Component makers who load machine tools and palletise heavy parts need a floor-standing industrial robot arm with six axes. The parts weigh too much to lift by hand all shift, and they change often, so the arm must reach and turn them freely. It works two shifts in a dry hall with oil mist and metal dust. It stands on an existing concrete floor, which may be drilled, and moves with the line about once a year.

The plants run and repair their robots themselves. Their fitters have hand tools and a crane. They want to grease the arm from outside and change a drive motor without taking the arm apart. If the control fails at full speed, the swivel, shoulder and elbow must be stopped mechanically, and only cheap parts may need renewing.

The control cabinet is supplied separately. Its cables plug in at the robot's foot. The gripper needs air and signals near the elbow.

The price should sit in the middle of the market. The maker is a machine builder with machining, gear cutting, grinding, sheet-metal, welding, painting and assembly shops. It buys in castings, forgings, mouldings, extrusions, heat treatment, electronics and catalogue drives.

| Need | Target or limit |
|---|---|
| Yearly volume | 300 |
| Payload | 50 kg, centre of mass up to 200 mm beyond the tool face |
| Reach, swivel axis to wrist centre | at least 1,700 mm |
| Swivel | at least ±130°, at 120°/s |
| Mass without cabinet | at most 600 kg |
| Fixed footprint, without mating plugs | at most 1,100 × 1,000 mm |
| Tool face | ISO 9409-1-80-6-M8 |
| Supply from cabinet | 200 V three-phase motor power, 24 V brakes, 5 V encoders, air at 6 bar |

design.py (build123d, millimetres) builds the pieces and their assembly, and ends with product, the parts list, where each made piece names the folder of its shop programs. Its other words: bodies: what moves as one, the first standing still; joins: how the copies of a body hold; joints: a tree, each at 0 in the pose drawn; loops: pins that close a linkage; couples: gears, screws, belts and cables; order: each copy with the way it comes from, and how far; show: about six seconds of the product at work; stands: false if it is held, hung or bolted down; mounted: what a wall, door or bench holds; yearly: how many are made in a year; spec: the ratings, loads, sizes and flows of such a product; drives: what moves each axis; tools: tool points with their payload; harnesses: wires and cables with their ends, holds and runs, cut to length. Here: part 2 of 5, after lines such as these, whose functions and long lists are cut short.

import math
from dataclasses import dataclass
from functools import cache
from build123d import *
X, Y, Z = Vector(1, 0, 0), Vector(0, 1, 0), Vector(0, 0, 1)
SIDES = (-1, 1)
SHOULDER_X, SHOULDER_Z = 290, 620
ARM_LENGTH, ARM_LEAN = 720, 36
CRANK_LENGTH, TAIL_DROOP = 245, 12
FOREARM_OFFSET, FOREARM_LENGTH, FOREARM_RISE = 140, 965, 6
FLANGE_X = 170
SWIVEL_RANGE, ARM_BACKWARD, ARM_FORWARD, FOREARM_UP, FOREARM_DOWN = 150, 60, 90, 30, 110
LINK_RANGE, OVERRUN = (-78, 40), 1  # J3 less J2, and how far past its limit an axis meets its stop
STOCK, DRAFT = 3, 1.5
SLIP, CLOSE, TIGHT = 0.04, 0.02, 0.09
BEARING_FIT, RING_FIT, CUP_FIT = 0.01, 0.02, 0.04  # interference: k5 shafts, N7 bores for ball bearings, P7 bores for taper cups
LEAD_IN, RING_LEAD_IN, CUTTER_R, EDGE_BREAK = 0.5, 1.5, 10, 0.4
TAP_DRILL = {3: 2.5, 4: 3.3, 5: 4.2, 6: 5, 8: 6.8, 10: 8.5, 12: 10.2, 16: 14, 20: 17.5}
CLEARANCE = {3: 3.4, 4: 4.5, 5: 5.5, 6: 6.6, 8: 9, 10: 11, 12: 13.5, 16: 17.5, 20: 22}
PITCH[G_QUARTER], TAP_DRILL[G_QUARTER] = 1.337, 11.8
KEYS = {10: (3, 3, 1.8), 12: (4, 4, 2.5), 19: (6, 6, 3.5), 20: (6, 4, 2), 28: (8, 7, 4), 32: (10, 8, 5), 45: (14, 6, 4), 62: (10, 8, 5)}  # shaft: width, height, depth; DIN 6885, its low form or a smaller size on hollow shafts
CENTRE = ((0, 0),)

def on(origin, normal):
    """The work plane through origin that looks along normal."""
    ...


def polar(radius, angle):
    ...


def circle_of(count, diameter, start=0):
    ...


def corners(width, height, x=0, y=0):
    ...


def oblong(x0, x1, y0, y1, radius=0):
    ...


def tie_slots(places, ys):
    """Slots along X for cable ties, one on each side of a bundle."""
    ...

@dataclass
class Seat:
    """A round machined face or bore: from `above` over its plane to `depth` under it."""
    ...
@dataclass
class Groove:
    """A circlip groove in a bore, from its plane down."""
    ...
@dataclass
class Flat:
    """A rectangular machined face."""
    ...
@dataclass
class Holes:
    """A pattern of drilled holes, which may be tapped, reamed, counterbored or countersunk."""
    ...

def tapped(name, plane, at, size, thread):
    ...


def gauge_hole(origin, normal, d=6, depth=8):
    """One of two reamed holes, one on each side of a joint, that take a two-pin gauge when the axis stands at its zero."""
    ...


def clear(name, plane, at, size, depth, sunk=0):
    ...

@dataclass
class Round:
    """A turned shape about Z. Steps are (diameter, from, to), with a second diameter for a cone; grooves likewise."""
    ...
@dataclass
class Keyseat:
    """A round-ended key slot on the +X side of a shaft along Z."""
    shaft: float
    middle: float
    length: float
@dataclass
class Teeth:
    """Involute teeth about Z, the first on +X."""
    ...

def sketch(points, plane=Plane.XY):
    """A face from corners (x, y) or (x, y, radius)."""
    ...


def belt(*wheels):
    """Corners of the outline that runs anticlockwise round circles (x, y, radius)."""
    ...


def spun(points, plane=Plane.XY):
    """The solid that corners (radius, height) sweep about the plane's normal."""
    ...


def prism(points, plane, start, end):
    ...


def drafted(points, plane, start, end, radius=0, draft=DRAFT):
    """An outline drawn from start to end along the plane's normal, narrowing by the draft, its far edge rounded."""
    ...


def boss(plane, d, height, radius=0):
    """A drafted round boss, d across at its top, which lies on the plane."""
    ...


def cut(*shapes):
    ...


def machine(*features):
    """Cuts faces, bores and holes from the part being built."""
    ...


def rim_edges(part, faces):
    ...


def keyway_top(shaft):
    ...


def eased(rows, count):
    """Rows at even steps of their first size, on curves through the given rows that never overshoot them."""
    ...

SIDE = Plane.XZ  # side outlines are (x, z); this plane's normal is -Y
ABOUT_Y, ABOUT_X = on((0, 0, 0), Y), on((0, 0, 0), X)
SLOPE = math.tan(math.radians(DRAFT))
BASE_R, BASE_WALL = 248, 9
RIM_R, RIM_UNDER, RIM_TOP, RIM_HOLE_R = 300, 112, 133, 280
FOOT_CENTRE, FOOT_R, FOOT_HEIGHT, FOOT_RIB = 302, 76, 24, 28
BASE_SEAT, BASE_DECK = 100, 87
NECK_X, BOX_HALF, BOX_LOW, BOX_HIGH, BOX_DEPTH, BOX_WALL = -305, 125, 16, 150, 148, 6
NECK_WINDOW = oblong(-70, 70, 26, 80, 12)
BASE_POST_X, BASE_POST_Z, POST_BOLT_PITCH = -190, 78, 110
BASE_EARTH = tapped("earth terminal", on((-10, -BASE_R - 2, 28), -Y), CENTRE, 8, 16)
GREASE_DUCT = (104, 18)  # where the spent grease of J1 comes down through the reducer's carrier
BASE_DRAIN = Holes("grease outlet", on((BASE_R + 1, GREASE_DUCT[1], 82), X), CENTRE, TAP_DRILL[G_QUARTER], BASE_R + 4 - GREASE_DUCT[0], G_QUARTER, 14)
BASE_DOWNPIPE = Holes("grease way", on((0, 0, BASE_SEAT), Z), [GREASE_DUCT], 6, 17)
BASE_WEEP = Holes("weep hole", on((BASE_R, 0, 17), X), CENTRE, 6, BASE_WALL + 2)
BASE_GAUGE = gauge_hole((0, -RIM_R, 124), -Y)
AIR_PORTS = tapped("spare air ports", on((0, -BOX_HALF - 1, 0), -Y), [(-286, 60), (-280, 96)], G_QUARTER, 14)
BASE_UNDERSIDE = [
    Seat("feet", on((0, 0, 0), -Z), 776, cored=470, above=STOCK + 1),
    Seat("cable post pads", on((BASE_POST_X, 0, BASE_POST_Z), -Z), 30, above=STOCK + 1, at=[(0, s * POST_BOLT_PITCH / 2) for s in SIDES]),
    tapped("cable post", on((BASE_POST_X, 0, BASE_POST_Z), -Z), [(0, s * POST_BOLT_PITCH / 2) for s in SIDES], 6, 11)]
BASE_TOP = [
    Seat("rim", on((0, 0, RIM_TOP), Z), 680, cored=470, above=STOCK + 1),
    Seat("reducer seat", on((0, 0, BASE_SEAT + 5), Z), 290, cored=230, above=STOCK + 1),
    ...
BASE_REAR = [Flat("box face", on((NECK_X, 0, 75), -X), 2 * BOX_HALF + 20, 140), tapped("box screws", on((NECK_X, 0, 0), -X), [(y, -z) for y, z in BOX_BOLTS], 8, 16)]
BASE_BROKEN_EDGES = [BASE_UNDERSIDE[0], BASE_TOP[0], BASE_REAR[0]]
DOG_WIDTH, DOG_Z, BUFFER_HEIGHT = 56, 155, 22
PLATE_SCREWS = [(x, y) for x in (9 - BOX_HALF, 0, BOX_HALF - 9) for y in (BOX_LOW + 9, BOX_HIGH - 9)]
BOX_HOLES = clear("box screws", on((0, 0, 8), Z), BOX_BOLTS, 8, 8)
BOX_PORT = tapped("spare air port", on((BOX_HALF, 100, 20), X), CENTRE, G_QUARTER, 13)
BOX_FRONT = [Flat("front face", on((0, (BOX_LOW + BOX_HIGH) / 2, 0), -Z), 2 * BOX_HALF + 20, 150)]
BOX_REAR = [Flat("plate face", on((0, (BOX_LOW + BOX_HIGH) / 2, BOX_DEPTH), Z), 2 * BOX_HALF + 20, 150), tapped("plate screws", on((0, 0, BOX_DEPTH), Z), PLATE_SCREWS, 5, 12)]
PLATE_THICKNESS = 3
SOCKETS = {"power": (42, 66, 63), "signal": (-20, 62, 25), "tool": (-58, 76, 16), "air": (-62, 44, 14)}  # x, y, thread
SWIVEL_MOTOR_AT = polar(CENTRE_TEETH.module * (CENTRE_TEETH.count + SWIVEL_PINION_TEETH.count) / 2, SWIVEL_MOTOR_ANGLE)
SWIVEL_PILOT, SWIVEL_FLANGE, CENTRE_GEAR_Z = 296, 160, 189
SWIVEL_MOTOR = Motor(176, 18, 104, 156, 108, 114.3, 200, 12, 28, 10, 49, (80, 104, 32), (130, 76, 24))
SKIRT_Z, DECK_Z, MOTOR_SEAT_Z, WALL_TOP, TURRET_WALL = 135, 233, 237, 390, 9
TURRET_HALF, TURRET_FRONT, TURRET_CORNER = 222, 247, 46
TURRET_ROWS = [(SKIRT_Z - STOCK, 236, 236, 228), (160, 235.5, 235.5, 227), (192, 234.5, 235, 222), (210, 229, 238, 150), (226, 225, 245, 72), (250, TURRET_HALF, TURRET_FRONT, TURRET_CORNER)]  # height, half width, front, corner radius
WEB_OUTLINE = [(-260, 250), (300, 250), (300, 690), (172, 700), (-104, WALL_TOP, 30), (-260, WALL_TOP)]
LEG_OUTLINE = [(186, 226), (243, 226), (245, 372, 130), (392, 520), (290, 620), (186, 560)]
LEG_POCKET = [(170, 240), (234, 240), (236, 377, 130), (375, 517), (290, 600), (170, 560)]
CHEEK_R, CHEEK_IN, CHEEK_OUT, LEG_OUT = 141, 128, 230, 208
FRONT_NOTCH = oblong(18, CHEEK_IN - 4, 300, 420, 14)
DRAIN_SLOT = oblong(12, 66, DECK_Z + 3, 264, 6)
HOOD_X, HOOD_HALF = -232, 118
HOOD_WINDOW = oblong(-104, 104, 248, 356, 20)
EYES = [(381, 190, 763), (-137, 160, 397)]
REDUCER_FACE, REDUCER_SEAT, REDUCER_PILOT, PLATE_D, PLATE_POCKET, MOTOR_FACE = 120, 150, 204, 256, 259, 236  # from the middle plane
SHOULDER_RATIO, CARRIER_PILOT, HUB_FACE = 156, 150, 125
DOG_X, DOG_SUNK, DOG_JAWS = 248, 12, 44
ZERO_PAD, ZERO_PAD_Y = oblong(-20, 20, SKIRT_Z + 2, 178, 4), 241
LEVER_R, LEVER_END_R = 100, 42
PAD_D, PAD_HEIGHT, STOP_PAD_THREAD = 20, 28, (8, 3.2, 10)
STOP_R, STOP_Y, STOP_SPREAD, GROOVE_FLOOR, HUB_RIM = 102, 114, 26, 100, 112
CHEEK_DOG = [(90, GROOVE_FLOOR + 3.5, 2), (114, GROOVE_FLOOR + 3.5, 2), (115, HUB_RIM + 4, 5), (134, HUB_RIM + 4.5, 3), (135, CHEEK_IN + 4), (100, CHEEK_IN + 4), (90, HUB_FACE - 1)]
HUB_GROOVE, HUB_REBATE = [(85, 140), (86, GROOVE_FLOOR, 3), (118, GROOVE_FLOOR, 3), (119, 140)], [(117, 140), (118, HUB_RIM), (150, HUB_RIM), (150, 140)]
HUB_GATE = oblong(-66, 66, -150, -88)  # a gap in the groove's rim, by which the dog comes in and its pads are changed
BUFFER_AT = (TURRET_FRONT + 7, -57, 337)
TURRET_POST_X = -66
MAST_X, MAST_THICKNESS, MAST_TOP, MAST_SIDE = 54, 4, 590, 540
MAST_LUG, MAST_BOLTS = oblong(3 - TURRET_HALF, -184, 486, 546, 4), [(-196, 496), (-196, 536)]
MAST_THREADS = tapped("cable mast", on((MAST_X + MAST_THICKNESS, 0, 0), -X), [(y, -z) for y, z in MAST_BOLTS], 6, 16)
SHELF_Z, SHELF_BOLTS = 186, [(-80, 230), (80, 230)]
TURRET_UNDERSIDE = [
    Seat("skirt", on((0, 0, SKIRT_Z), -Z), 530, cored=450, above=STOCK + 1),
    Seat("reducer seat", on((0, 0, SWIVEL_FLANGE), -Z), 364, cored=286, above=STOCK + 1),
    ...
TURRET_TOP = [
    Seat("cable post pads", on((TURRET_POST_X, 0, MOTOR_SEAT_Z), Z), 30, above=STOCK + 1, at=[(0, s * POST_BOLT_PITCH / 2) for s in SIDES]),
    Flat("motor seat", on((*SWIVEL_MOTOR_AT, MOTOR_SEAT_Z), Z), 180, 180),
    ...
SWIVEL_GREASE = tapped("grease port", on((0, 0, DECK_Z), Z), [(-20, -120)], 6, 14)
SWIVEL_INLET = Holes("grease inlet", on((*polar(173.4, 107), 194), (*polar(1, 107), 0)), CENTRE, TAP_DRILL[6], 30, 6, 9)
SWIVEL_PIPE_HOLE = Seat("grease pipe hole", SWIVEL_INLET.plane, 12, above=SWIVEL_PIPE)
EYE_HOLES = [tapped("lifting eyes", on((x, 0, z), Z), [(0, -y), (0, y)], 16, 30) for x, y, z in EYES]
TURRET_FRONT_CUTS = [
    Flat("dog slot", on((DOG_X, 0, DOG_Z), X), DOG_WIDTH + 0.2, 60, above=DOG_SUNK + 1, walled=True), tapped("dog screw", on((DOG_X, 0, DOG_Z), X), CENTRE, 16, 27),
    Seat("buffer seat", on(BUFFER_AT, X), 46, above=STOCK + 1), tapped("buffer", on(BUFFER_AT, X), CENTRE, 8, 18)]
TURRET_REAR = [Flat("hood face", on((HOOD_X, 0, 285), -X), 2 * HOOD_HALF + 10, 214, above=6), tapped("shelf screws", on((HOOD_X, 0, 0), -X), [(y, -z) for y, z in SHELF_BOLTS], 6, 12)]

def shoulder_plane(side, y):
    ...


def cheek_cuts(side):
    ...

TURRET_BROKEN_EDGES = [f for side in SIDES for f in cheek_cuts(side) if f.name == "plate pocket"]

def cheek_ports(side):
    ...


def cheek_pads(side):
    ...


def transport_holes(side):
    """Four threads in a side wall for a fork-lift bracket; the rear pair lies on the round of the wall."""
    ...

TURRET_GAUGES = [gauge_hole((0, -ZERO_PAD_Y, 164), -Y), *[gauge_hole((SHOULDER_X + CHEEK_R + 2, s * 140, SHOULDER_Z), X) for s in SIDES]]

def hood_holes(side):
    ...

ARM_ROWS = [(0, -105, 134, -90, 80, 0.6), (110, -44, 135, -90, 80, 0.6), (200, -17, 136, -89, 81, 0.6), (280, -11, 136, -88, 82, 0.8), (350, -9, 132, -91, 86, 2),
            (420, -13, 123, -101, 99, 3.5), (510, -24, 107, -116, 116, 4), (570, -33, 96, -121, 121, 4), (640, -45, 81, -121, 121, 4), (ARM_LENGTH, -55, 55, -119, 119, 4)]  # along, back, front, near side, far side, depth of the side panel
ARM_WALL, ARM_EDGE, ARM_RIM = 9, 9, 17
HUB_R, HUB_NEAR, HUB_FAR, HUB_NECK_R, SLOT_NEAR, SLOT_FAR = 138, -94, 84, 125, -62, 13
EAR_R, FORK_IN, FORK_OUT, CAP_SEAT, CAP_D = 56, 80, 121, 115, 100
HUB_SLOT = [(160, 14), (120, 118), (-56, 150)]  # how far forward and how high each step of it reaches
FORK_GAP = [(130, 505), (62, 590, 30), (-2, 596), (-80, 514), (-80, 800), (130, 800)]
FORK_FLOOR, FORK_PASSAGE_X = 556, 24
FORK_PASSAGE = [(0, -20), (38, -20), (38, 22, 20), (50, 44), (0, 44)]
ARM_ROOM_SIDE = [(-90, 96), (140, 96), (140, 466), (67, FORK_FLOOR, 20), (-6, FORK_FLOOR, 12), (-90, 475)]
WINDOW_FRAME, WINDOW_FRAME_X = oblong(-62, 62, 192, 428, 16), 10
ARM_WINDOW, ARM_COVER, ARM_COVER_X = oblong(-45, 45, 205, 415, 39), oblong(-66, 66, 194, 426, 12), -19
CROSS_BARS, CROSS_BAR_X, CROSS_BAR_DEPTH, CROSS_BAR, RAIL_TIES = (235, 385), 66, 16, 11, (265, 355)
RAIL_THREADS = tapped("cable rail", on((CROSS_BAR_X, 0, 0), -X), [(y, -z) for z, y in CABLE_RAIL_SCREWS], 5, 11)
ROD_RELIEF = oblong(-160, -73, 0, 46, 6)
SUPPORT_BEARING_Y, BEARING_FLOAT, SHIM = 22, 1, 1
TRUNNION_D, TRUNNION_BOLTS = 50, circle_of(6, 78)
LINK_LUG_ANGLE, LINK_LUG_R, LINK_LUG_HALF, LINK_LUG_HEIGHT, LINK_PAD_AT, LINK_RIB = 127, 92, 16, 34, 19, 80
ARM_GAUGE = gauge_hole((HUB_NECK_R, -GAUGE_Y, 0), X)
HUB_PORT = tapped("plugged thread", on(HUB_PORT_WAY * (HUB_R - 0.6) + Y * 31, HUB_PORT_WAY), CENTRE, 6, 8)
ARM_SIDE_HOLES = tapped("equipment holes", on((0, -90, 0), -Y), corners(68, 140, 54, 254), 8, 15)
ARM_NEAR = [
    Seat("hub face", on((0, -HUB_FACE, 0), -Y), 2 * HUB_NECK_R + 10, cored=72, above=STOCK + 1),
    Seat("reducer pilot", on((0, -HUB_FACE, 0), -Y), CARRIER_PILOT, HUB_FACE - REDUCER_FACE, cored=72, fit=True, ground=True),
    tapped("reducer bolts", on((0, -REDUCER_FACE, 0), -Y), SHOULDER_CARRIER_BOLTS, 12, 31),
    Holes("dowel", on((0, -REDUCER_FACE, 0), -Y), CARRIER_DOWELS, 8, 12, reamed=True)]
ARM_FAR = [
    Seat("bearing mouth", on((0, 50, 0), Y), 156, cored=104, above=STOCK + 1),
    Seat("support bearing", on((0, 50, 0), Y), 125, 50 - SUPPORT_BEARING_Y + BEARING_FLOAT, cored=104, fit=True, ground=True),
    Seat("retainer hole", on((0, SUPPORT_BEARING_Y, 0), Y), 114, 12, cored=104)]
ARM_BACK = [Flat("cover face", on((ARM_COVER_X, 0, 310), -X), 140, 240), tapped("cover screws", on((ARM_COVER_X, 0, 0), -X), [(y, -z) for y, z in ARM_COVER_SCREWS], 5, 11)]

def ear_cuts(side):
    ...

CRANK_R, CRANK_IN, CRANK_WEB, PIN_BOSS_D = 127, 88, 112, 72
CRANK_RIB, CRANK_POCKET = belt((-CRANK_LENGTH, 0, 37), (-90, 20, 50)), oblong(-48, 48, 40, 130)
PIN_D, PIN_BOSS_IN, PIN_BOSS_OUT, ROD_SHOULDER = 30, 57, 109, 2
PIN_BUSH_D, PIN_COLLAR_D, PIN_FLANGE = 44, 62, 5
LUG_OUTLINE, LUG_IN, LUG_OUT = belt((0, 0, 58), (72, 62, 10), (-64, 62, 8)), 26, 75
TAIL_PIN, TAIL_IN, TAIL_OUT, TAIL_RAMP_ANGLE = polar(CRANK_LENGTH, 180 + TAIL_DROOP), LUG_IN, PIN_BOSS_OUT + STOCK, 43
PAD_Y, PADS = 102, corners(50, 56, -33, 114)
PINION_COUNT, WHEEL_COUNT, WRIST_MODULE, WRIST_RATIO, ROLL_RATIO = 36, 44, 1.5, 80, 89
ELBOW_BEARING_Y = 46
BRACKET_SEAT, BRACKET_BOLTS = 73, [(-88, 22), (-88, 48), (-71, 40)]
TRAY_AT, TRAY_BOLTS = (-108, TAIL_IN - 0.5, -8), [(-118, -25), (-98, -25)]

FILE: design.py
def housing_side_cuts(side):
    flip = lambda points: [(x, -side * z) for x, z in points]
    lug, pads = on((0, side * LUG_OUT, 0), Y * side), on((0, side * PAD_Y, 0), Y * side)
    cuts = [Seat("lug face", lug, 2 * EAR_R, cored=54, above=STOCK + 1), Seat("elbow bearing", lug, 68 - CUP_FIT, LUG_OUT - ELBOW_BEARING_Y, cored=54, fit=True),
            Seat("pads", pads, 28, above=STOCK + 1, at=flip(PADS)), tapped("pad holes", pads, flip(PADS), 6, 8)]
    if side > 0:
        nut = on((TAIL_PIN[0], PIN_BOSS_OUT, TAIL_PIN[1]), Y)
        return cuts + [Seat("washer seat", nut, 76, above=STOCK + 1), Seat("bush bore", nut, PIN_BUSH_D, PIN_BOSS_OUT - PIN_BOSS_IN, fit=True)]
    tray, bracket = on((0, TRAY_AT[1], 0), -Y), on((0, -BRACKET_SEAT, 0), -Y)
    return cuts + [Seat("bush face", on((TAIL_PIN[0], PIN_BOSS_IN + PIN_FLANGE, TAIL_PIN[1]), -Y), PIN_COLLAR_D + 2, above=STOCK + 1),
                   Seat("bracket pads", bracket, 26, above=STOCK + 1, at=BRACKET_BOLTS), tapped("bracket screws", bracket, BRACKET_BOLTS, 6, 11),
                   Flat("tray seat", on(Vector(TRAY_AT) - 13 * Z, -Y), 54, 44), tapped("tray screws", tray, TRAY_BOLTS, 6, 12)]


CONE_BACK = ELBOW_BEARING_Y + 19
TRUNNION = Round([(40 - 0.01, ELBOW_BEARING_Y, CONE_BACK), (47, CONE_BACK, CONE_BACK + 4, TRUNNION_D - CLOSE), (TRUNNION_D - CLOSE, CONE_BACK + 4, CAP_SEAT), (CAP_D, CAP_SEAT, CAP_SEAT + 9)], edge=0.8)
TRUNNION_HOLES = clear("screws", on((0, 0, CAP_SEAT + 9), Z), TRUNNION_BOLTS, 6, 9, sunk=5.5)
TRUNNION_RECESS = Seat("centre recess", TRUNNION_HOLES.plane, 30, 2)

# ---------------------------------------------------------------- wrist gears behind the elbow, placed along the forearm axis
GEAR_PLANES = {"J6": (-58, -48), "J5": (-45, -35), "J4": (-32, -22)}
WHEEL_TEETH = {axis: Teeth(WRIST_MODULE, WHEEL_COUNT, *span) for axis, span in GEAR_PLANES.items()}
WHEEL_D, PINION_D, PINION_LENGTH = WRIST_MODULE * (WHEEL_COUNT + 2), WRIST_MODULE * (PINION_COUNT + 2), 36
END_PINION = Round([(PINION_D, 0, 10), (32, 10, PINION_LENGTH)], [(19, 0, PINION_LENGTH)])
MIDDLE_PINION = Round([(32, 0, 13), (PINION_D, 13, 23), (32, 23, PINION_LENGTH)], [(19, 0, PINION_LENGTH)])
END_PINION_TEETH, MIDDLE_PINION_TEETH = Teeth(WRIST_MODULE, PINION_COUNT, 0, 10), Teeth(WRIST_MODULE, PINION_COUNT, 13, 23)
# Each wheel has a funnel at its mouth, and the roll wheel's bore leads the bend tube to its spline.
ROLL_WHEEL = Round([(WHEEL_D, -32, -22), (62, -22, -8), (60 + BEARING_FIT, -8, 4), (56, 4, 76), (45 - 0.02, 76, 145)], [(52, -32, -8), (48, -8, 32), (31, 32, 133), (31, 133, 145, 39)], [(42.5, 140, 141.85)], [(53.5, -23.6, -22)], edge=0.4)
ROLL_KEY = Keyseat(45, 96, 28)
BEND_WHEEL = Round([(WHEEL_D, -45, -35), (44, -35, -22), (40 + BEARING_FIT, -22, -6), (39, -6, 31)], [(37, -45, -27), (33, -27, -4), (27.7, -4, 27), (27.7, 27, 31, 33)], inner_grooves=[(38.2, -42.6, -41)])
TWIST_WHEEL = Round([(WHEEL_D, -58, -48), (28, -48, -41), (25 + BEARING_FIT, -41, -27)], [(15.7, -58, -30), (15.7, -30, -27, 21)])
BEND_TUBE_D, BEND_TUBE_SPAN, TWIST_TUBE_D, TWIST_TUBE_SPAN, DRIVE_TUBE_WALL = 30, (-1, 816), 18, (-50, 826), 3
BEND_SPLINES = [Teeth(0.6, 48, z, z + 22, 25, 0.04) for z in (BEND_TUBE_SPAN[0], BEND_TUBE_SPAN[1] - 22)]
TWIST_SPLINE = Teeth(0.6, 28, TWIST_TUBE_SPAN[0], TWIST_TUBE_SPAN[0] + 24, 25, 0.04)
HOB_RELIEF, TWIST_TUBE_BORE, TWIST_SOCKET = 8, 11, TWIST_TUBE_SPAN[1] - 28
BEND_TUBE = Round([(BEND_TUBE_D, *BEND_TUBE_SPAN)], [(BEND_TUBE_D - 2 * DRIVE_TUBE_WALL + CLOSE, *BEND_TUBE_SPAN)], [(27.2, z, z + HOB_RELIEF) for z in (BEND_SPLINES[0].end, BEND_SPLINES[1].start - HOB_RELIEF)])
TWIST_TUBE = Round([(TWIST_TUBE_D - 0.05, *TWIST_TUBE_SPAN)], [(TWIST_TUBE_BORE, TWIST_TUBE_SPAN[0], TWIST_SOCKET), (12, TWIST_SOCKET, TWIST_TUBE_SPAN[1])], [(15.2, TWIST_SPLINE.end, TWIST_SPLINE.end + HOB_RELIEF)])
CROSS_PIN_AT = 152  # behind the wrist centre
# Alone, the twist tube would whirl near 3200 rpm and it runs at up to 4000. A ball bearing at mid-span ties it to the bend tube, and the two whirl above 5000.
STEADY_AT, SLEEVE_SPAN = 420, (BEND_SPLINES[1].start - HOB_RELIEF + 0.5, BEND_TUBE_SPAN[1] + 27)
SPLINE_SLEEVE = Round([(36, *SLEEVE_SPAN)], [(27.7, *SLEEVE_SPAN)])

# ---------------------------------------------------------------- forearm, along its own Z from the elbow
ROOT_FACE, ROOT_FLANGE, ROOT_END, TUBE_END, NOSE_SHOULDER, NOSE_END = 152, 166, 340, 715, 800, 844
FOREARM_D, FOREARM_WALL, ROOT_D, ROOT_PILOT, NECK_BORE = 80, 12, 144, 76, 62
# Both ends of the tube are bevelled and welded through the whole wall. The root seam has no backing: it is honed flush inside, dressed outside and tested by ultrasound (class 112).
# Starts and stops at J3's peak give it a range of 80 MPa, where it endures 83; the nose seam, on its spigot, has 45 and endures 52.
FOREARM_BORE, WELD_BEVEL, WELD_LAND, WELD_SPIGOT = FOREARM_D - 2 * FOREARM_WALL, 8, 1.5, 14
HONED_BORE, HONED_LENGTH, LAND_D = FOREARM_BORE + 0.2, 30, FOREARM_BORE + 2 * WELD_LAND
FOREARM_TUBE = Round([(LAND_D, ROOT_END, ROOT_END + WELD_BEVEL, FOREARM_D), (FOREARM_D, ROOT_END + WELD_BEVEL, TUBE_END - WELD_BEVEL), (FOREARM_D, TUBE_END - WELD_BEVEL, TUBE_END, LAND_D)],
                     [(HONED_BORE, ROOT_END, ROOT_END + HONED_LENGTH), (FOREARM_BORE, ROOT_END + HONED_LENGTH, TUBE_END)], edge=0.1)
ROOT_RIB, ROOT_RIB_WIDTH = [(44, ROOT_FLANGE), (59, ROOT_FLANGE), (56, 285, 120), (40, ROOT_END - 6), (37, ROOT_END - 6), (44, 270)], 12
ROOT_CORE = [(0, 110), (30, 110), (30, 160), (42, 180, 10), (40, 268, 80), (25, 322, 30), (25, 380), (0, 380)]
ROOT_HOLES = clear("screws", on((0, 0, ROOT_FLANGE + 2), Z), circle_of(12, 124, 15), 8, 16, sunk=3.5)
ROOT_REAR = [Seat("spigot end", on((0, 0, ROOT_FACE - 5), -Z), ROOT_D + 4, cored=50, above=STOCK + 1), Seat("flange face", on((0, 0, ROOT_FACE - 5), -Z), ROOT_D + 20, 5, fit=True, island=ROOT_PILOT - SLIP, ground=True)]
ROOT_TIP = on((0, 0, ROOT_END), Z)
ROOT_FRONT = [Seat("weld face", ROOT_TIP, 100, cored=44, above=STOCK + 1), Seat("weld bore", ROOT_TIP, HONED_BORE, HONED_LENGTH, cored=48, fit=True, lead=(0.1, 45), ground=True)]
ROOT_GAUGE = gauge_hole((-ROOT_D / 2, 0, ROOT_FACE + 6), -X)
NOSE_BORE = 44  # 2 clear of the bend shaft all round
FOREARM_NOSE = Round([(FOREARM_BORE - 0.3, TUBE_END - WELD_SPIGOT, TUBE_END), (FOREARM_D, TUBE_END, 728, 87), (87, 728, 746), (87, 746, 760, 76), (76, 760, NOSE_SHOULDER), (NECK_BORE - CLOSE, NOSE_SHOULDER, NOSE_END)], [(50, TUBE_END - WELD_SPIGOT, 780), (50, 780, 785, NOSE_BORE), (NOSE_BORE, 785, NOSE_END)])
COLLAR_R, COLLAR_SCREW_AT, COLLAR_ANGLES = 44, 814, range(0, 360, 60)
NOSE_KEY, NOSE_KEY_TURN, NECK_KEYWAY = Keyseat(NECK_BORE, NOSE_SHOULDER + 21, 32), 90, 38
NOSE_THREADS = [tapped("wrist screw", on((*polar(NECK_BORE / 2 + 0.1, a), COLLAR_SCREW_AT), (*polar(1, a), 0)), CENTRE, 8, 14) for a in COLLAR_ANGLES]

# ---------------------------------------------------------------- wrist: the origin is its centre, the bend axis is Y
NECK_R, DRUM_R, BELL_R, COVER_R = 40, 46, 80, 81
BEND_SEAT, BELL_LIP, COVER_LIP, COVER_FLOOR, COVER_FACE = -42, -57, -58, -76, -95
YOKE_OUT, YOKE_IN, YOKE_HALF = -70, -44, 66
SQUARE, SQUARE_CORNER, SQUARE_BACK, SQUARE_FRONT = 146, 24, 106, 133
CASE_IN, CASE_FLOOR, CASE_OUT, SPUR_PITCH = 46, 66, 85, 42
CASE_OUTLINE = belt((0, 0, 48), (108, -28, 12), (108, 28, 12))
CASE_SCREWS = [(x, s * z) for x, z in ((-28, 29), (42, 35), (106, 30)) for s in SIDES]
CROSS_BEARINGS, NECK_BEARINGS, INNER_BEARINGS, TWIST_SEAL_AT = (33, 49), (60, 108), (56, 90), 106
BEND_FIXED_BOLTS, BEND_OUTPUT_BOLTS, TWIST_CASE_BOLTS = circle_of(12, 100, 15), circle_of(16, 138, 11.25), circle_of(8, 114, 22.5)
YOKE_BOLTS = [(-57, -56), (-57, 56)]
NECK_END, NECK_DEPTH = on((NOSE_SHOULDER - FOREARM_LENGTH, 0, 0), -X), FOREARM_LENGTH - NOSE_SHOULDER - NECK_BEARINGS[0] + SHIM
COLLAR_HOLES = [Holes("wrist screw", on((COLLAR_SCREW_AT - FOREARM_LENGTH, *polar(COLLAR_R, a)), (0, *polar(1, a))), CENTRE, CLEARANCE[8], 15, countersink=19.9) for a in COLLAR_ANGLES]
BEND_ZERO = (Z - X).normalized()
BELL_GAUGE, COVER_GAUGE = gauge_hole(BEND_ZERO * BELL_R - Y * 38, BEND_ZERO, 4, 6), gauge_hole(BEND_ZERO * COVER_R - Y * 79, BEND_ZERO, 4, 5)
SWING_GAUGE = gauge_hole((122, 0, SQUARE / 2), Z, 4, 6)
YOKE_THREADS = tapped("cable clip holes", on((89, YOKE_OUT, 0), -Y), [(0, 40 * k) for k in (-1, 0, 1)], 5, 7)
BELL_PORTS = [tapped("grease port", on((0, -35.5, s * BELL_R), Z * s), CENTRE, 6, 8) for s in SIDES]
BELL_GREASE_WAYS = [Holes("grease way", port.plane, CENTRE, 5, 47) for port in BELL_PORTS]
WRIST_NEAR = [
    Seat("lip", on((0, BELL_LIP, 0), -Y), 2 * BELL_R + 10, cored=140, above=STOCK + 1),
    Seat("reducer seat", on((0, BELL_LIP, 0), -Y), 151, BEND_SEAT - BELL_LIP, cored=62),
    Seat("gear room", on((0, BEND_SEAT, 0), -Y), 70, 71, cored=62, fit=True),
    tapped("reducer bolts", on((0, BEND_SEAT, 0), -Y), BEND_FIXED_BOLTS, 6, 11)]
WRIST_FAR = [
    Seat("trunnion end", on((0, 64, 0), Y), 70, above=STOCK + 2),
    Seat("trunnion", on((0, 64, 0), Y), 100, 20, fit=True, island=50 + BEARING_FIT),
    Seat("shaft bearings", on((0, 64, 0), Y), 35, 64 - CROSS_BEARINGS[0], fit=True),
    Seat("gear passage", on((0, CROSS_BEARINGS[0], 0), Y), 32.4, 8),
    Groove("circlip", on((0, CROSS_BEARINGS[1] + 11.6, 0), Y), 37, 1.6, 35)]
WRIST_NECK = [
    Seat("collar face", NECK_END, 100, cored=48, above=STOCK + 1),
    Seat("neck bore", NECK_END, NECK_BORE, NECK_DEPTH, cored=48, fit=True),
    Seat("seal seat", NECK_END.offset(-NECK_DEPTH), 55, 9, cored=48, fit=True, lead=(1, 45))]
NECK_KEY_SLOT = oblong(-KEYS[NECK_BORE][0] / 2, KEYS[NECK_BORE][0] / 2, 0, keyway_top(NECK_BORE))
# The hardened track of J5's seal, with a cone that leads the lip on
SEAL_SLEEVE = Round([(55, 44, 54.5), (55, 54.5, CASE_FLOOR - 10, 53.6)], [(50 + SLIP, 44, CASE_FLOOR - 10)], edge=0.3)
COVER_HOLES = clear("reducer screws", on((0, COVER_FACE, 0), -Y), BEND_OUTPUT_BOLTS, 5, COVER_FLOOR - COVER_FACE, sunk=13)
COVER_INSIDE = [
    Seat("lip", on((0, COVER_LIP, 0), Y), 2 * COVER_R + 4, cored=140, above=YOKE_IN - COVER_LIP + 1),
    Seat("reducer seat", on((0, COVER_LIP, 0), Y), 150, COVER_LIP - COVER_FLOOR, cored=96, fit=True, ground=True)]
COVER_END = [Flat("yoke face", on((SQUARE_BACK, -57, 0), X), 36, 2 * YOKE_HALF + 10), tapped("yoke screws", on((SQUARE_BACK, 0, 0), X), YOKE_BOLTS, 8, 20), Holes("dowel", on((SQUARE_BACK, -57, 0), X), CENTRE, 8, 12, reamed=True)]
YOKE_HOLES = clear("yoke screws", on((SQUARE_FRONT, 0, 0), X), YOKE_BOLTS, 8, SQUARE_FRONT - SQUARE_BACK + STOCK, sunk=9)
SWING_PORTS = [tapped("grease port", on((113, 0, s * SQUARE / 2), Z * s), CENTRE, 6, 9) for s in SIDES]
SWING_GREASE_WAYS = [Holes("grease way", port.plane, CENTRE, 5, 57) for port in SWING_PORTS]
CASE_PORTS = [Holes("grease port", on((x, 76, s * height), Z * s), CENTRE, TAP_DRILL[6], 19, 6, 9) for s, x, height in ((-1, 0, 47.4), (1, 2 * SPUR_PITCH - 4, 41.8))]
SWING_FRONT = [
    Flat("reducer face", YOKE_HOLES.plane, SQUARE + 10, SQUARE + 10, above=7),
    Seat("reducer pilot", YOKE_HOLES.plane, 90, 14.5, fit=True),
    Seat("gear room", YOKE_HOLES.plane.offset(-14.5), 36, 33),
    tapped("reducer bolts", YOKE_HOLES.plane, TWIST_CASE_BOLTS, 5, 12), YOKE_HOLES,
    Holes("dowel", YOKE_HOLES.plane, [(YOKE_BOLTS[0][0], 0)], 8, 33, reamed=True)]
SWING_BACK = [Flat("yoke seat", on((SQUARE_BACK, -60, 0), -X), 40, SQUARE + 10)]
SWING_FAR = [
    Flat("lid face", on((36, CASE_OUT, 0), Y), 180, 110),
    Seat("first gear room", on((0, CASE_OUT, 0), Y), 68, CASE_OUT - CASE_FLOOR, cored=50),
    Seat("gear rooms", on((0, CASE_OUT, 0), Y), 50, CASE_OUT - CASE_FLOOR, at=[(SPUR_PITCH, 0), (2 * SPUR_PITCH, 0)]),
    Seat("yoke bearing and seal", on((0, CASE_FLOOR, 0), Y), 65 - RING_FIT, CASE_FLOOR - CASE_IN + 1, cored=50, fit=True),
    Seat("shaft bearings", on((2 * SPUR_PITCH, CASE_FLOOR, 0), Y), 35, CASE_FLOOR - CROSS_BEARINGS[0], fit=True),
    Seat("gear passage", on((2 * SPUR_PITCH, CROSS_BEARINGS[0], 0), Y), 32.4, 31),
    Groove("circlip", on((2 * SPUR_PITCH, CROSS_BEARINGS[1] + 11.6, 0), Y), 37, 1.6, 35),
    Holes("idler pin", on((SPUR_PITCH, CASE_FLOOR, 0), Y), CENTRE, 8, 15, reamed=True),
    tapped("lid screws", on((0, CASE_OUT, 0), Y), CASE_SCREWS, 4, 10)]

# Shafts and gears in the wrist count from the point where their axes cross
LARGE_MITRE, SMALL_MITRE = (Teeth(2, 25, 25, 42, backlash=0.16), 9, 20, 38), (Teeth(1.5, 20, 10, 21, backlash=0.14), 6, 10, 20)  # teeth, face width, bore, hub
BEND_SHAFT = Round([(20 - 0.02, 22, 42), (40 + BEARING_FIT, 42, 72), (46, 72, 108), (40 + BEARING_FIT, 108, 122), (BEND_TUBE_D, 122, 148)], [(13, 22, 52.5), (13, 52.5, 54, 21), (21, 54, 56), (24, 56, 148)], [(19, 23.7, 25), (27.2, 122, 136)], [(25.2, 96, 97.3)])
BEND_SHAFT_SPLINE = Teeth(0.6, 48, BEND_SHAFT.grooves[1][2], BEND_SHAFT.ends[1], 25, 0.04)
BEND_KEY = Keyseat(20, 33.5, 12)
TWIST_SHAFT = Round([(10 - 0.02, 10.5, 21), (12 + BEARING_FIT, 21, 62), (15, 62, 90), (12 + BEARING_FIT, 90, 108), (12 + BEARING_FIT, 108, 111, 12 - 0.03), (12 - 0.03, 111, CROSS_PIN_AT + 12)], edge=0.3)
MITRE_KEY, SPUR_KEY = Keyseat(10, 15.8, 8), Keyseat(12, 70, 12)
MITRE_THREAD = tapped("gear screw", on((0, 0, 10.5), -Z), CENTRE, 4, 10)
CROSS_SHAFT = Round([(10 - 0.02, 10.5, 21), (17 + BEARING_FIT, 21, 43), (21, 43, 49), (17 + BEARING_FIT, 49, 62), (12 - 0.02, 62, 77.5)], edge=0.3)
SPUR_THREAD = tapped("gear screw", on((0, 0, 77.5), Z), CENTRE, 4, 10)
SPUR_TEETH = Teeth(WRIST_MODULE, 28, 68, 78)
SPUR_GEAR = Round([(22, 62, 68), (45, 68, 78)], [(12, 62, 78)], edge=0.3)
IDLER_GEAR = Round([(45, 68, 78)], [(25, 68, 70), (28 - RING_FIT, 70, 78)], edge=0.3)
IDLER_PIN = Round([(8.03, 54, CASE_FLOOR), (15, CASE_FLOOR, 70), (12, 70, 77.5)], edge=0.3)

# The tool face has the threads, dowel hole, 50 H7 recess and 100 h8 pilot of ISO 9409-1-80-6-M8.
TOOL_D, TOOL_SEAT, TOOL_RECESS, TOOL_CIRCLE = 146, 153, 7, 80
TOOL_PILOT, TOOL_STEP = 100, 8
TOOL_FLANGE = Round([(TOOL_D, SQUARE_FRONT + 1.5, FLANGE_X - TOOL_STEP), (TOOL_PILOT - CLOSE, FLANGE_X - TOOL_STEP, FLANGE_X)], [(130, SQUARE_FRONT + 1.5, TOOL_SEAT - 2.5), (100, TOOL_SEAT - 2.5, TOOL_SEAT), (16, TOOL_SEAT, FLANGE_X - TOOL_RECESS), (50, FLANGE_X - TOOL_RECESS, FLANGE_X)])
TOOL_THREADS = tapped("tool screws", on((0, 0, FLANGE_X), Z), circle_of(6, TOOL_CIRCLE, 30), 8, FLANGE_X - TOOL_SEAT + 3)
TOOL_HOLES = clear("flange screws", on((0, 0, FLANGE_X - TOOL_RECESS), Z), circle_of(6, 36), 6, 10, sunk=6)
TOOL_DOWEL = Holes("tool dowel", on((0, 0, FLANGE_X), Z), circle_of(1, TOOL_CIRCLE, 180), 8, FLANGE_X - TOOL_SEAT + 3, reamed=True)
FLANGE_DOWEL = Holes("flange dowel", TOOL_DOWEL.plane, circle_of(1, TOOL_CIRCLE), 7.98, TOOL_DOWEL.depth, reamed=True)  # P7, for the diamond pin that clocks the flange on its reducer
TOOL_GAUGE = gauge_hole((0, TOOL_D / 2, FLANGE_X - 13), Y, 4, 6)


# ---------------------------------------------------------------- sheet metal
@dataclass
class Angle:
    """A bracket with one bend along Y: its foot lies on z = 0 toward -X, its upright rises at x = 0. Outlines run from the bend and back to it."""
    thickness: float
    width: float
    foot: list
    upright: list
    foot_holes: list = ()
    upright_holes: list = ()
    windows: list = ()


BRIDGE, BRIDGE_SLOTS, BRIDGE_DROP = oblong(-16, 16, -66, 66, 4), tie_slots([0], (-22, 4, 22)), 45
POST_FACE, POST_HEIGHT, POST_TIES, SIDE_TIES, BRANCH_TIE = -40, 190, 176, (100, 44), 36
POST_SLOTS = tie_slots([POST_TIES], (-10, 10, BRANCH_TIE - 8, BRANCH_TIE + 8)) + [[(z, y, r) for y, z, r in slot] for slot in tie_slots([s * SIDE_TIES[1] for s in SIDES], [SIDE_TIES[0] + 8 * s for s in SIDES])]
CABLE_POST = Angle(3, 134, [(-42, 67, 5), (-42, -67, 5)], [(POST_HEIGHT, 67, 8), (POST_HEIGHT, -67, 8)],
                   [(TURRET_POST_X - POST_FACE, s * POST_BOLT_PITCH / 2, 6.6) for s in SIDES], windows=POST_SLOTS)
BOARD, BOARD_AT, BOARD_HOLES, BOARD_LIFT, BOARD_THICKNESS = (80, 130), (-62, -36), corners(70, 120), 8, 1.6
BATTERY_AT, BATTERY_HOLES = (-62, 84), [(-38, 0), (38, 0)]
EARTH_SEAT, EARTH_RING = PLATE_THICKNESS + 5.2, 1.2
SHELF = Angle(2, 226, [(-116, 113, 4), (-116, -113, 4)], [(54, 113, 4), (54, -113, 4)],
              [(at[0] + x, at[1] + y, 3.4) for at, holes in ((BOARD_AT, BOARD_HOLES), (BATTERY_AT, BATTERY_HOLES)) for x, y in holes], [(z - SHELF_Z, y, 6.6) for y, z in SHELF_BOLTS])
CABLE_TRAY = Angle(3, 36, [(-26, 18, 4), (-26, -18, 4)], [(59, 18, 6), (59, -18, 6)], [(z - TRAY_AT[2], x - TRAY_AT[0], 6.6) for x, z in TRAY_BOLTS],
                   windows=[[(y, x, r) for x, y, r in slot] for slot in tie_slots([0], (15, 31, 47))])
TRAY_HOLES = clear("screws", on((0, 0, 0), -Z), [(x, -y) for x, y, _ in CABLE_TRAY.foot_holes], 6, CABLE_TRAY.thickness)
HOOD_THICKNESS, HOOD_LAP, HOOD_EDGE_BREAK = 1.5, -208, 0.2
HOOD_LINE = [(-352, 183), (-352, 286), (-282, 353), (HOOD_X - 1, 372)]
BRACKET_BACK, BRACKET_Z, USER_SOCKETS = -305, 3, {"air": -188, "tool": -138}
SPARE_PORTS, SPARE_PORT_D, SPARE_PORT_PITCH = [(-74, 18 * s) for s in SIDES], 16, 22  # capped seats for two flange sockets of the user's
USER_BRACKET = Angle(4, 80, [(-13, 40), (-22, 55, 14), (-243, 55, 5), (-243, -55, 5), (-22, -55, 14), (-13, -40)], [(42, 40, 10), (42, -40, 10)],
                     [(BRACKET_BACK - x, z - BRACKET_Z, 6.6) for x, z in BRACKET_BOLTS] + [(BRACKET_BACK - x, -BRACKET_Z, SOCKETS[kind][2] + 0.4) for kind, x in USER_SOCKETS.items()]
                     + [(*at, SPARE_PORT_D) for at in SPARE_PORTS] + [(*at, CLEARANCE[4]) for port in SPARE_PORTS for at in corners(SPARE_PORT_PITCH, SPARE_PORT_PITCH, *port)])

# ---------------------------------------------------------------- catalogue sizes
CAP_HEADS = {3: (5.5, 2.5), 4: (7, 3), 5: (8.5, 4), 6: (10, 5), 8: (13, 6), 10: (16, 8), 12: (18, 10), 16: (24, 14)}  # ISO 4762: head, key
BALL_BEARINGS = {"6016": (80, 125, 22), "6812": (60, 78, 10), "6810": (50, 65, 7), "6908": (40, 62, 12), "6808": (40, 52, 7), "6805": (25, 37, 7), "6003": (17, 35, 10), "6001": (12, 28, 8), "6901": (12, 24, 6), "MR2418": (18, 24, 4)}
TAPER_BEARINGS = {"32008": (40, 68, 19, 14.5), "32006": (30, 55, 17, 13)}

# ================================================================ castings, each as poured and as machined
@cache
def base_casting():
    inner = BASE_R - BASE_WALL
    with BuildPart() as base:
        revolve(sketch([(0, -STOCK), (BASE_R, -STOCK), (BASE_R, RIM_UNDER, 6), (RIM_R, RIM_UNDER, 4), (RIM_R - 0.6, RIM_TOP + STOCK), (0, RIM_TOP + STOCK)], Plane.XZ), Axis.Z)
        flank = [(FOOT_CENTRE + FOOT_R, FOOT_R - 3, FOOT_R - 6), (246, FOOT_R + 4, 70), (184, 160)]
        lobe = [(x, -y, *r) for x, y, *r in flank[::-1]] + flank
        foot = drafted(lobe, Plane.XY, -STOCK, FOOT_HEIGHT, 6)
        rib = drafted(oblong(230, 292, -FOOT_RIB / 2, FOOT_RIB / 2, 3), Plane.XY, 20, RIM_UNDER + 2) & prism([(220, 18), (292, 18), (250, RIM_UNDER + 3), (220, RIM_UNDER + 3)], SIDE, -20, 20)
        blend = spun([(BASE_R - 2, FOOT_HEIGHT - 2), (BASE_R + 16, FOOT_HEIGHT - 2), (BASE_R + 16, FOOT_HEIGHT - 0.3), (BASE_R - 0.3, FOOT_HEIGHT - 0.3, 14), (BASE_R - 0.3, FOOT_HEIGHT + 16), (BASE_R - 2, FOOT_HEIGHT + 16)])
        blend &= prism([(200, -128), (270, -58), (270, 58), (200, 128)], Plane.XY, 0, 60)
        with PolarLocations(0, 4, 45):
            add([foot, rib, blend])
        extrude(sketch(oblong(-BOX_HALF, BOX_HALF, BOX_LOW, RIM_TOP - 3, 8), Plane.YZ.offset(NECK_X - STOCK)), 120)
        add([boss(Plane(at), 20, 6) for at in AIR_PORTS.seats()] + [boss(port.plane, 26, 8) for port in (BASE_EARTH, BASE_DRAIN)])
        # The well for the reducer above the deck, the cable room and its ribs below
        cut(spun([(0, BASE_SEAT + STOCK), (121, BASE_SEAT + STOCK), (122, BASE_SEAT + 8), (137, BASE_SEAT + 8), (140, BASE_DECK + 9, 4), (inner - 3, BASE_DECK + 9, 8), (inner - 1, RIM_TOP + 9), (0, RIM_TOP + 9)]))
        with BuildPart(mode=Mode.SUBTRACT):
            revolve(sketch([(0, -9), (inner, -9), (inner - 3, BASE_DECK, 8), (124, BASE_DECK, 5), (116, 71, 4), (84, 71, 4), (76, BASE_DECK, 5), (33, BASE_DECK), (32, BASE_SEAT + 9), (0, BASE_SEAT + 9)], Plane.XZ), Axis.Z)
            web = drafted(oblong(100, 250, -5.5, 5.5), Plane.XY, BASE_DECK + 1, 10) & prism([(104, 90), (104, 72), (250, 14), (250, 90)], SIDE, -9, 9)
            cut(*[Rot(0, 0, a) * web for a in range(-135, 136, 45)])
            cut(drafted(oblong(96, 250, 0, GREASE_DUCT[1] + 12), Plane.XY, BASE_DECK + 1, 71))
            cut(*[boss(on((BASE_POST_X, s * POST_BOLT_PITCH / 2, BASE_POST_Z - STOCK), -Z), 22, 14) for s in SIDES])
        extrude(sketch(NECK_WINDOW, Plane.YZ.offset(NECK_X - 9)), 100, mode=Mode.SUBTRACT)
        cut(prism(oblong(9 - BOX_HALF, BOX_HALF - 9, BOX_LOW + 9, RIM_UNDER - 1, 6), Plane.YZ, NECK_X + 10, -190) - spun(oblong(0, BASE_R + 1, 0, RIM_TOP)))
    return base.part


def make_base():
    with BuildPart() as base:
        add(base_casting())
        machine(*BASE_UNDERSIDE, *BASE_TOP, *BASE_REAR, AIR_PORTS, BASE_EARTH, BASE_DRAIN, BASE_DOWNPIPE, BASE_WEEP, BASE_GAUGE)
        chamfer(rim_edges(base.part, BASE_BROKEN_EDGES), EDGE_BREAK)
    return base.part


@cache
def connector_box_casting():
    top = BOX_DEPTH + STOCK
    with BuildPart() as box:
        add(drafted(oblong(-BOX_HALF - 2, BOX_HALF + 2, BOX_LOW - 2, BOX_HIGH + 2, 10), Plane.XY, top, -STOCK, draft=1.1))
        with BuildPart(mode=Mode.SUBTRACT):
            add(drafted(oblong(BOX_WALL - BOX_HALF - 2, BOX_HALF + 2 - BOX_WALL, BOX_LOW - 2 + BOX_WALL, BOX_HIGH + 2 - BOX_WALL, 12), Plane.XY, top + 1, 8, 4))
            cut(*[boss(on((x, y, top + 2), Z), 15, top) for x, y in PLATE_SCREWS])
        cut(drafted(NECK_WINDOW, Plane.XY, 9, -STOCK - 1))
    return box.part


def make_connector_box():
    with BuildPart() as box:
        add(connector_box_casting())
        machine(*BOX_FRONT, *BOX_REAR, BOX_HOLES, BOX_PORT)
    return box.part


def turret_plan(half, front, corner):
    """Round behind, square in front, where the face leans back from the parting line."""
    return [(-half, -half, half - 1), (front, -half, corner), (front + 4, 0), (front, half, corner), (-half, half, half - 1)]


def past_pad(way, reach, swing=0):
    """All that lies beyond a plane square to a cheek's front or rear pad, `reach` from its middle, as seen from a link that has swung so far forward."""
    return Rot(0, -way * STOP_SPREAD - swing, 0) * prism(oblong(way * reach, way * 400, -400, 400), SIDE, -150, 150)


def hub_groove(side, swings, pose):
    """What a hub gives up to the dog: the groove, which ends one degree past each limit, and the gate, which is lowest in the pose of assembly."""
    back, front = (past_pad(s, PAD_HEIGHT / 2, swing + s * OVERRUN) for s, swing in zip(SIDES, swings))
    return spun(HUB_GROOVE, on((0, 0, 0), Y * side)) - (back & front), Rot(0, -pose, 0) * drafted(HUB_GATE, SIDE, -side * 130, -side * (GROOVE_FLOOR + 0.5), 3)


@cache
def turret_casting():
    wall, waist = TURRET_WALL, TURRET_ROWS[-1][0]
    with BuildPart() as turret:
        extrude(sketch(turret_plan(*TURRET_ROWS[-1][1:]), Plane.XY.offset(waist)), 460)
        extrude(sketch(WEB_OUTLINE, SIDE), 300, both=True, mode=Mode.INTERSECT)
        loft([sketch(turret_plan(*row[1:]), Plane.XY.offset(row[0])) for row in eased(TURRET_ROWS, 11)])
        extrude(sketch(oblong(-HOOD_HALF, HOOD_HALF, SHELF_Z - 6, WALL_TOP - 4, 4), Plane.YZ.offset(HOOD_X - STOCK)), 60)
        # The room between the walls, open above and between the cheeks
        room = drafted(turret_plan(TURRET_HALF - wall, TURRET_FRONT - wall, TURRET_CORNER - wall), Plane.XY, 720, DECK_Z, 5, draft=0)
        cut(room)
        extrude(sketch(oblong(-CHEEK_IN - 2, CHEEK_IN + 2, WALL_TOP - 2, 800), Plane.YZ.offset(150)), 150, mode=Mode.SUBTRACT)
        for side in SIDES:
            add(drafted(LEG_OUTLINE, SIDE, -side * (CHEEK_IN + 1), -side * LEG_OUT, 14) - prism(oblong(100, 300, 200, waist + 10), SIDE, -300, 300))
            extrude(sketch(oblong(186, TURRET_FRONT - 4, side * (CHEEK_IN + 1), side * (CHEEK_IN + 11)), Plane.XY.offset(DECK_Z - 1)), 30)
            cut(prism(LEG_POCKET, SIDE, -side * (CHEEK_IN + 11), -side * (LEG_OUT - 12)))
            cut(room & prism(oblong(170, 250, waist, 700), SIDE, -side * (LEG_OUT - 13), -side * TURRET_HALF))  # the leg's outer wall ends where it meets the side wall
            add(spun([(0, CHEEK_IN), (CHEEK_R + 2, CHEEK_IN, 6), (CHEEK_R, CHEEK_OUT + STOCK, 8), (0, CHEEK_OUT + STOCK)], shoulder_plane(side, 0)))
            for (x, y, z), height, stock in zip(EYES, (75, 58), (STOCK, 0)):
                add(spun([(0, -height), (26, -height, 16), (19, stock), (0, stock)], on((x, side * y, z), Z)))
            x, y, z = EYES[0]
            add(drafted(oblong(SHOULDER_X, x + 6, side * y - 25, side * y + 25), Plane.XY, z - 44, z - 2.5, 6, draft=10))
            cut(spun([(0, 100), (REDUCER_PILOT / 2 - STOCK, 100), (REDUCER_PILOT / 2 - STOCK, REDUCER_SEAT + STOCK), (PLATE_POCKET / 2 - STOCK, REDUCER_SEAT + STOCK), (PLATE_POCKET / 2 - STOCK, 250), (0, 250)], shoulder_plane(side, 0)))
        extrude(sketch(FRONT_NOTCH, Plane.YZ.offset(225)), 40, mode=Mode.SUBTRACT)
        extrude(sketch(DRAIN_SLOT, SIDE), 260, both=True, mode=Mode.SUBTRACT)
        extrude(sketch(HOOD_WINDOW, Plane.YZ.offset(-250)), 80, mode=Mode.SUBTRACT)
        for side in SIDES:
            add(drafted([(225, 170), (DOG_X + DOG_SUNK - 1, 170), (DOG_X + DOG_SUNK - 1, 180), (225, 208)], SIDE, 0, side * 22))
            add(Pos(SHOULDER_X, 0, SHOULDER_Z) * (spun(CHEEK_DOG, on((0, 0, 0), Y * side)) - [past_pad(s, -PAD_HEIGHT / 2) for s in SIDES]))
        extrude(sketch(MAST_LUG, Plane.YZ.offset(MAST_X + MAST_THICKNESS)), 14)
        add([drafted(oblong(-DOG_JAWS, DOG_JAWS, SKIRT_Z + 2, 176, 4), Plane.YZ, 224, DOG_X + DOG_SUNK, 2), drafted(ZERO_PAD, SIDE, 230, ZERO_PAD_Y, 2)])
        add(boss(on(BUFFER_AT, X).offset(STOCK), 38, 12))
        # Under the deck: the ring that sits on the reducer, the gear room within it, the hollow skirt around it
        extrude(sketch([(x, y, 14) for x, y in corners(172, 172, *SWIVEL_MOTOR_AT)], Plane.XY.offset(DECK_Z - 1)), MOTOR_SEAT_Z + STOCK + 1 - DECK_Z)
        add([boss(on((TURRET_POST_X, s * POST_BOLT_PITCH / 2, MOTOR_SEAT_Z + STOCK), Z), 22, 9) for s in SIDES])
        with BuildPart(mode=Mode.SUBTRACT):
            ring = SWIVEL_FLANGE - STOCK
            revolve(sketch([(0, 120), (228, 120), (222, 200, 20), (205, 223, 10), (173, 223, 6), (175, ring), (SWIVEL_PILOT / 2 - STOCK, ring), (SWIVEL_PILOT / 2 - STOCK, 221, 8), (58, 221), (54, 217), (33, 217), (33, 250), (0, 250)], Plane.XZ), Axis.Z)
            cut(*[boss(on((SWIVEL_MOTOR_AT[0] + x, SWIVEL_MOTOR_AT[1] + y, 209), -Z), 26, 20) for x, y in SWIVEL_MOTOR.bolts])
            cut(boss(on((*SWIVEL_MOTOR_AT, 164), -Z), 88, 62) - spun(oblong(0, 160, 100, 300)))
            cut(boss(on((208, 0, DOG_Z), -X), 32, 22))
            add(spun(oblong(0, 35, 174, 250), on((*SWIVEL_MOTOR_AT, 0), Z)))
    return turret.part


def make_turret():
    with BuildPart() as turret:
        add(turret_casting())
        machine(*TURRET_UNDERSIDE, *TURRET_TOP, SWIVEL_GREASE, SWIVEL_PIPE_HOLE, SWIVEL_INLET, *EYE_HOLES, *TURRET_FRONT_CUTS, *TURRET_REAR, MAST_THREADS, *TURRET_GAUGES)
        for side in SIDES:
            machine(*cheek_cuts(side), *cheek_ports(side), *cheek_pads(side), hood_holes(side), *transport_holes(side))
        chamfer(rim_edges(turret.part, TURRET_BROKEN_EDGES), EDGE_BREAK)
    return turret.part


def arm_section(along, back, front, near, far, panel):
    """A box section with rounded edges and a sunk panel in each side; front and back lean away from the parting line."""
    def flank(y):
        lean, sunk = abs(y) * SLOPE, y - math.copysign(panel, y)
        return [(front - lean, y, ARM_EDGE), (front - ARM_RIM, y), (front - ARM_RIM - 6, sunk), (back + ARM_RIM + 6, sunk), (back + ARM_RIM, y), (back + lean, y, ARM_EDGE)]
    return sketch([(front, 0), *flank(far), (back, 0), *flank(near)[::-1]], Plane.XY.offset(along))


def arm_room(along, back, front, near, far, panel):
    return sketch(oblong(back + ARM_WALL + 2, front - ARM_WALL - 1, near + ARM_WALL + panel, far - ARM_WALL - panel, 8), Plane.XY.offset(along))


@cache
def lower_arm_skin():
    with BuildPart() as arm:
        loft([arm_section(*row) for row in eased(ARM_ROWS, 19)])
        add(spun([(0, -HUB_FACE - STOCK), (HUB_NECK_R - 1, -HUB_FACE - STOCK), (HUB_NECK_R, HUB_NEAR), (HUB_R - 2.5, HUB_NEAR, 6), (HUB_R, 0), (HUB_R - 2.2, HUB_FAR, 6), (0, HUB_FAR)], ABOUT_Y))
        ear = FORK_OUT + STOCK
        add(spun([(0, -ear), (EAR_R - 1, -ear), (EAR_R + 2.2, 0), (EAR_R - 1, ear), (0, ear)], on((0, 0, ARM_LENGTH), Y)))
    return arm.part


@cache
def lower_arm_casting():
    with BuildPart() as arm:
        add(lower_arm_skin())
        extrude(sketch(ARM_COVER, Plane.YZ.offset(ARM_COVER_X - STOCK)), 20)
        # On the back a small lug, on the front a lug and a pad, all as cast
        add(drafted([(-6, 176), (-31, 186, 4), (-29, 205, 4), (-4, 214)], SIDE, 73, 85, 2))
        add(drafted([(125, 208), (156, 222, 4), (156, 250, 4), (125, 262)], SIDE, 28, 70, 3))
        add(drafted(oblong(-56, 0, 30, 66, 6), Plane.YZ, 125, 141, 2))
        extrude(sketch(FORK_GAP, SIDE), FORK_IN, both=True, mode=Mode.SUBTRACT)
        for side in SIDES:
            add(drafted([(60, 522), (108, 520, 5), (101, 578, 8), (60, 586)], SIDE, side * (FORK_IN + 16), side * (FORK_IN - 12), 3))
        for reach, height in HUB_SLOT:
            cut(prism(oblong(SLOT_NEAR, SLOT_FAR, -170, height, 14), Plane.YZ, -160, reach))
        # The rod dips into the back of the hub when the arm stretches
        extrude(sketch(ROD_RELIEF), HUB_R, both=True, mode=Mode.SUBTRACT)
        # The cable way through the arm, the two bars that carry its rail, and the pockets that lighten the hub
        with BuildPart(mode=Mode.SUBTRACT):
            loft([arm_room(*row) for row in eased(ARM_ROWS, 19)[2:16]])
            extrude(sketch(ARM_ROOM_SIDE, SIDE), 150, both=True, mode=Mode.INTERSECT)
            cut(drafted(WINDOW_FRAME, Plane.YZ, ARM_COVER_X, WINDOW_FRAME_X, 3))
            cut(*[prism(oblong(CROSS_BAR_X, CROSS_BAR_X + CROSS_BAR_DEPTH, z - CROSS_BAR / 2, z + CROSS_BAR / 2, 3), SIDE, -120, 120) for z in CROSS_BARS])
        extrude(sketch(ARM_WINDOW, Plane.YZ.offset(ARM_COVER_X - 10)), 45, mode=Mode.SUBTRACT)
        cut(spun(FORK_PASSAGE, on((FORK_PASSAGE_X, 0, FORK_FLOOR), Z)))
        below = prism(oblong(-150, 150, -150, 86), SIDE, -150, 150)
        face = LINK_LUG_HALF + PAD_HEIGHT
        ribs = [Rot(0, LINK_LUG_ANGLE + ARM_LEAN - FOREARM_RISE - TAIL_DROOP + limit + s * OVERRUN, 0) * prism(oblong(s * face, s * (face + LINK_RIB), LINK_LUG_R - 17, 130, 3), SIDE, -20, 2 - HUB_FAR) for s, limit in zip(SIDES, LINK_RANGE)]
        cut((spun([(0, 53), (76, 53), (78, 25, 6), (120, 25, 8), (123, 90), (0, 90)], ABOUT_Y) & below) - [*ribs, prism(oblong(-150, -10, -150, 90), SIDE, -20, -49)], spun([(0, -50), (116, -50), (114, -84, 6), (80, -84, 3), (76, -78, 3), (0, -78)], ABOUT_Y) & below)
        cut(spun(HUB_REBATE, -ABOUT_Y), *hub_groove(-1, (-ARM_BACKWARD, ARM_FORWARD), -ARM_LEAN))
        cut(spun([(0, -140), (38, -140), (38, -20), (53, -20), (53, 60), (0, 60)], ABOUT_Y), spun(oblong(0, 21, -140, 140), on((0, 0, ARM_LENGTH), Y)))
    return arm.part


def make_lower_arm():
    with BuildPart() as arm:
        add(lower_arm_casting())
        machine(*ARM_NEAR, *ARM_FAR, *ARM_BACK, *ear_cuts(-1), *ear_cuts(1), RAIL_THREADS, ARM_SIDE_HOLES, HUB_PORT, ARM_GAUGE)
    return arm.part


@cache
def crank_casting():
    end, top = SUPPORT_BEARING_Y - STOCK + 0.2, HUB_FACE + STOCK
    with BuildPart() as crank:
        add(spun([(0, end), (44, end), (47, CRANK_IN, 6), (CRANK_R, CRANK_IN), (CRANK_R - 1, top), (0, top)], ABOUT_Y))
        cut(spun(HUB_REBATE, ABOUT_Y))
        add(drafted(belt((-CRANK_LENGTH, 0, LEVER_END_R), (0, 0, LEVER_R)), SIDE, -CRANK_IN, -CRANK_WEB, 4))
        add(drafted(CRANK_RIB, SIDE, 1 - CRANK_WEB, 1 - HUB_FACE, 4, draft=8))
        cut(spun([(0, end), (20, end), (17, CRANK_IN), (20, top), (0, top)], ABOUT_Y))
        cut(*hub_groove(1, (-TAIL_DROOP - FOREARM_UP, FOREARM_DOWN - TAIL_DROOP), -TAIL_DROOP - FOREARM_RISE))
        cut(spun([(83, 140), (85, GROOVE_FLOOR, 4), (109, GROOVE_FLOOR, 4), (111, 140)], ABOUT_Y) & drafted(CRANK_POCKET, SIDE, -140, -CRANK_IN))
        add(boss(on((-CRANK_LENGTH, PIN_BOSS_IN - STOCK, 0), -Y), PIN_BOSS_D, CRANK_IN - PIN_BOSS_IN + STOCK))
        add(spun([(0, PIN_BOSS_IN + 6), (30, PIN_BOSS_IN + 6), (80, CRANK_IN + 1), (0, CRANK_IN + 1)], on((-CRANK_LENGTH, 0, 0), Y)) & drafted(oblong(-CRANK_LENGTH, -150, -34, 34), SIDE, -CRANK_IN, -PIN_BOSS_IN))
        half = LINK_LUG_HALF + SLOPE * LINK_PAD_AT
        add(Rot(0, LINK_LUG_ANGLE, 0) * drafted(oblong(-half, half, 36, LINK_LUG_R + 18, 4), SIDE, -CRANK_IN, LINK_LUG_HEIGHT - CRANK_IN))
        add(Rot(0, LINK_LUG_ANGLE, 0) * drafted(oblong(-32, 32, 30, LINK_LUG_R + 22, 12), SIDE, -CRANK_IN, 4 - CRANK_IN, draft=40))
    return crank.part
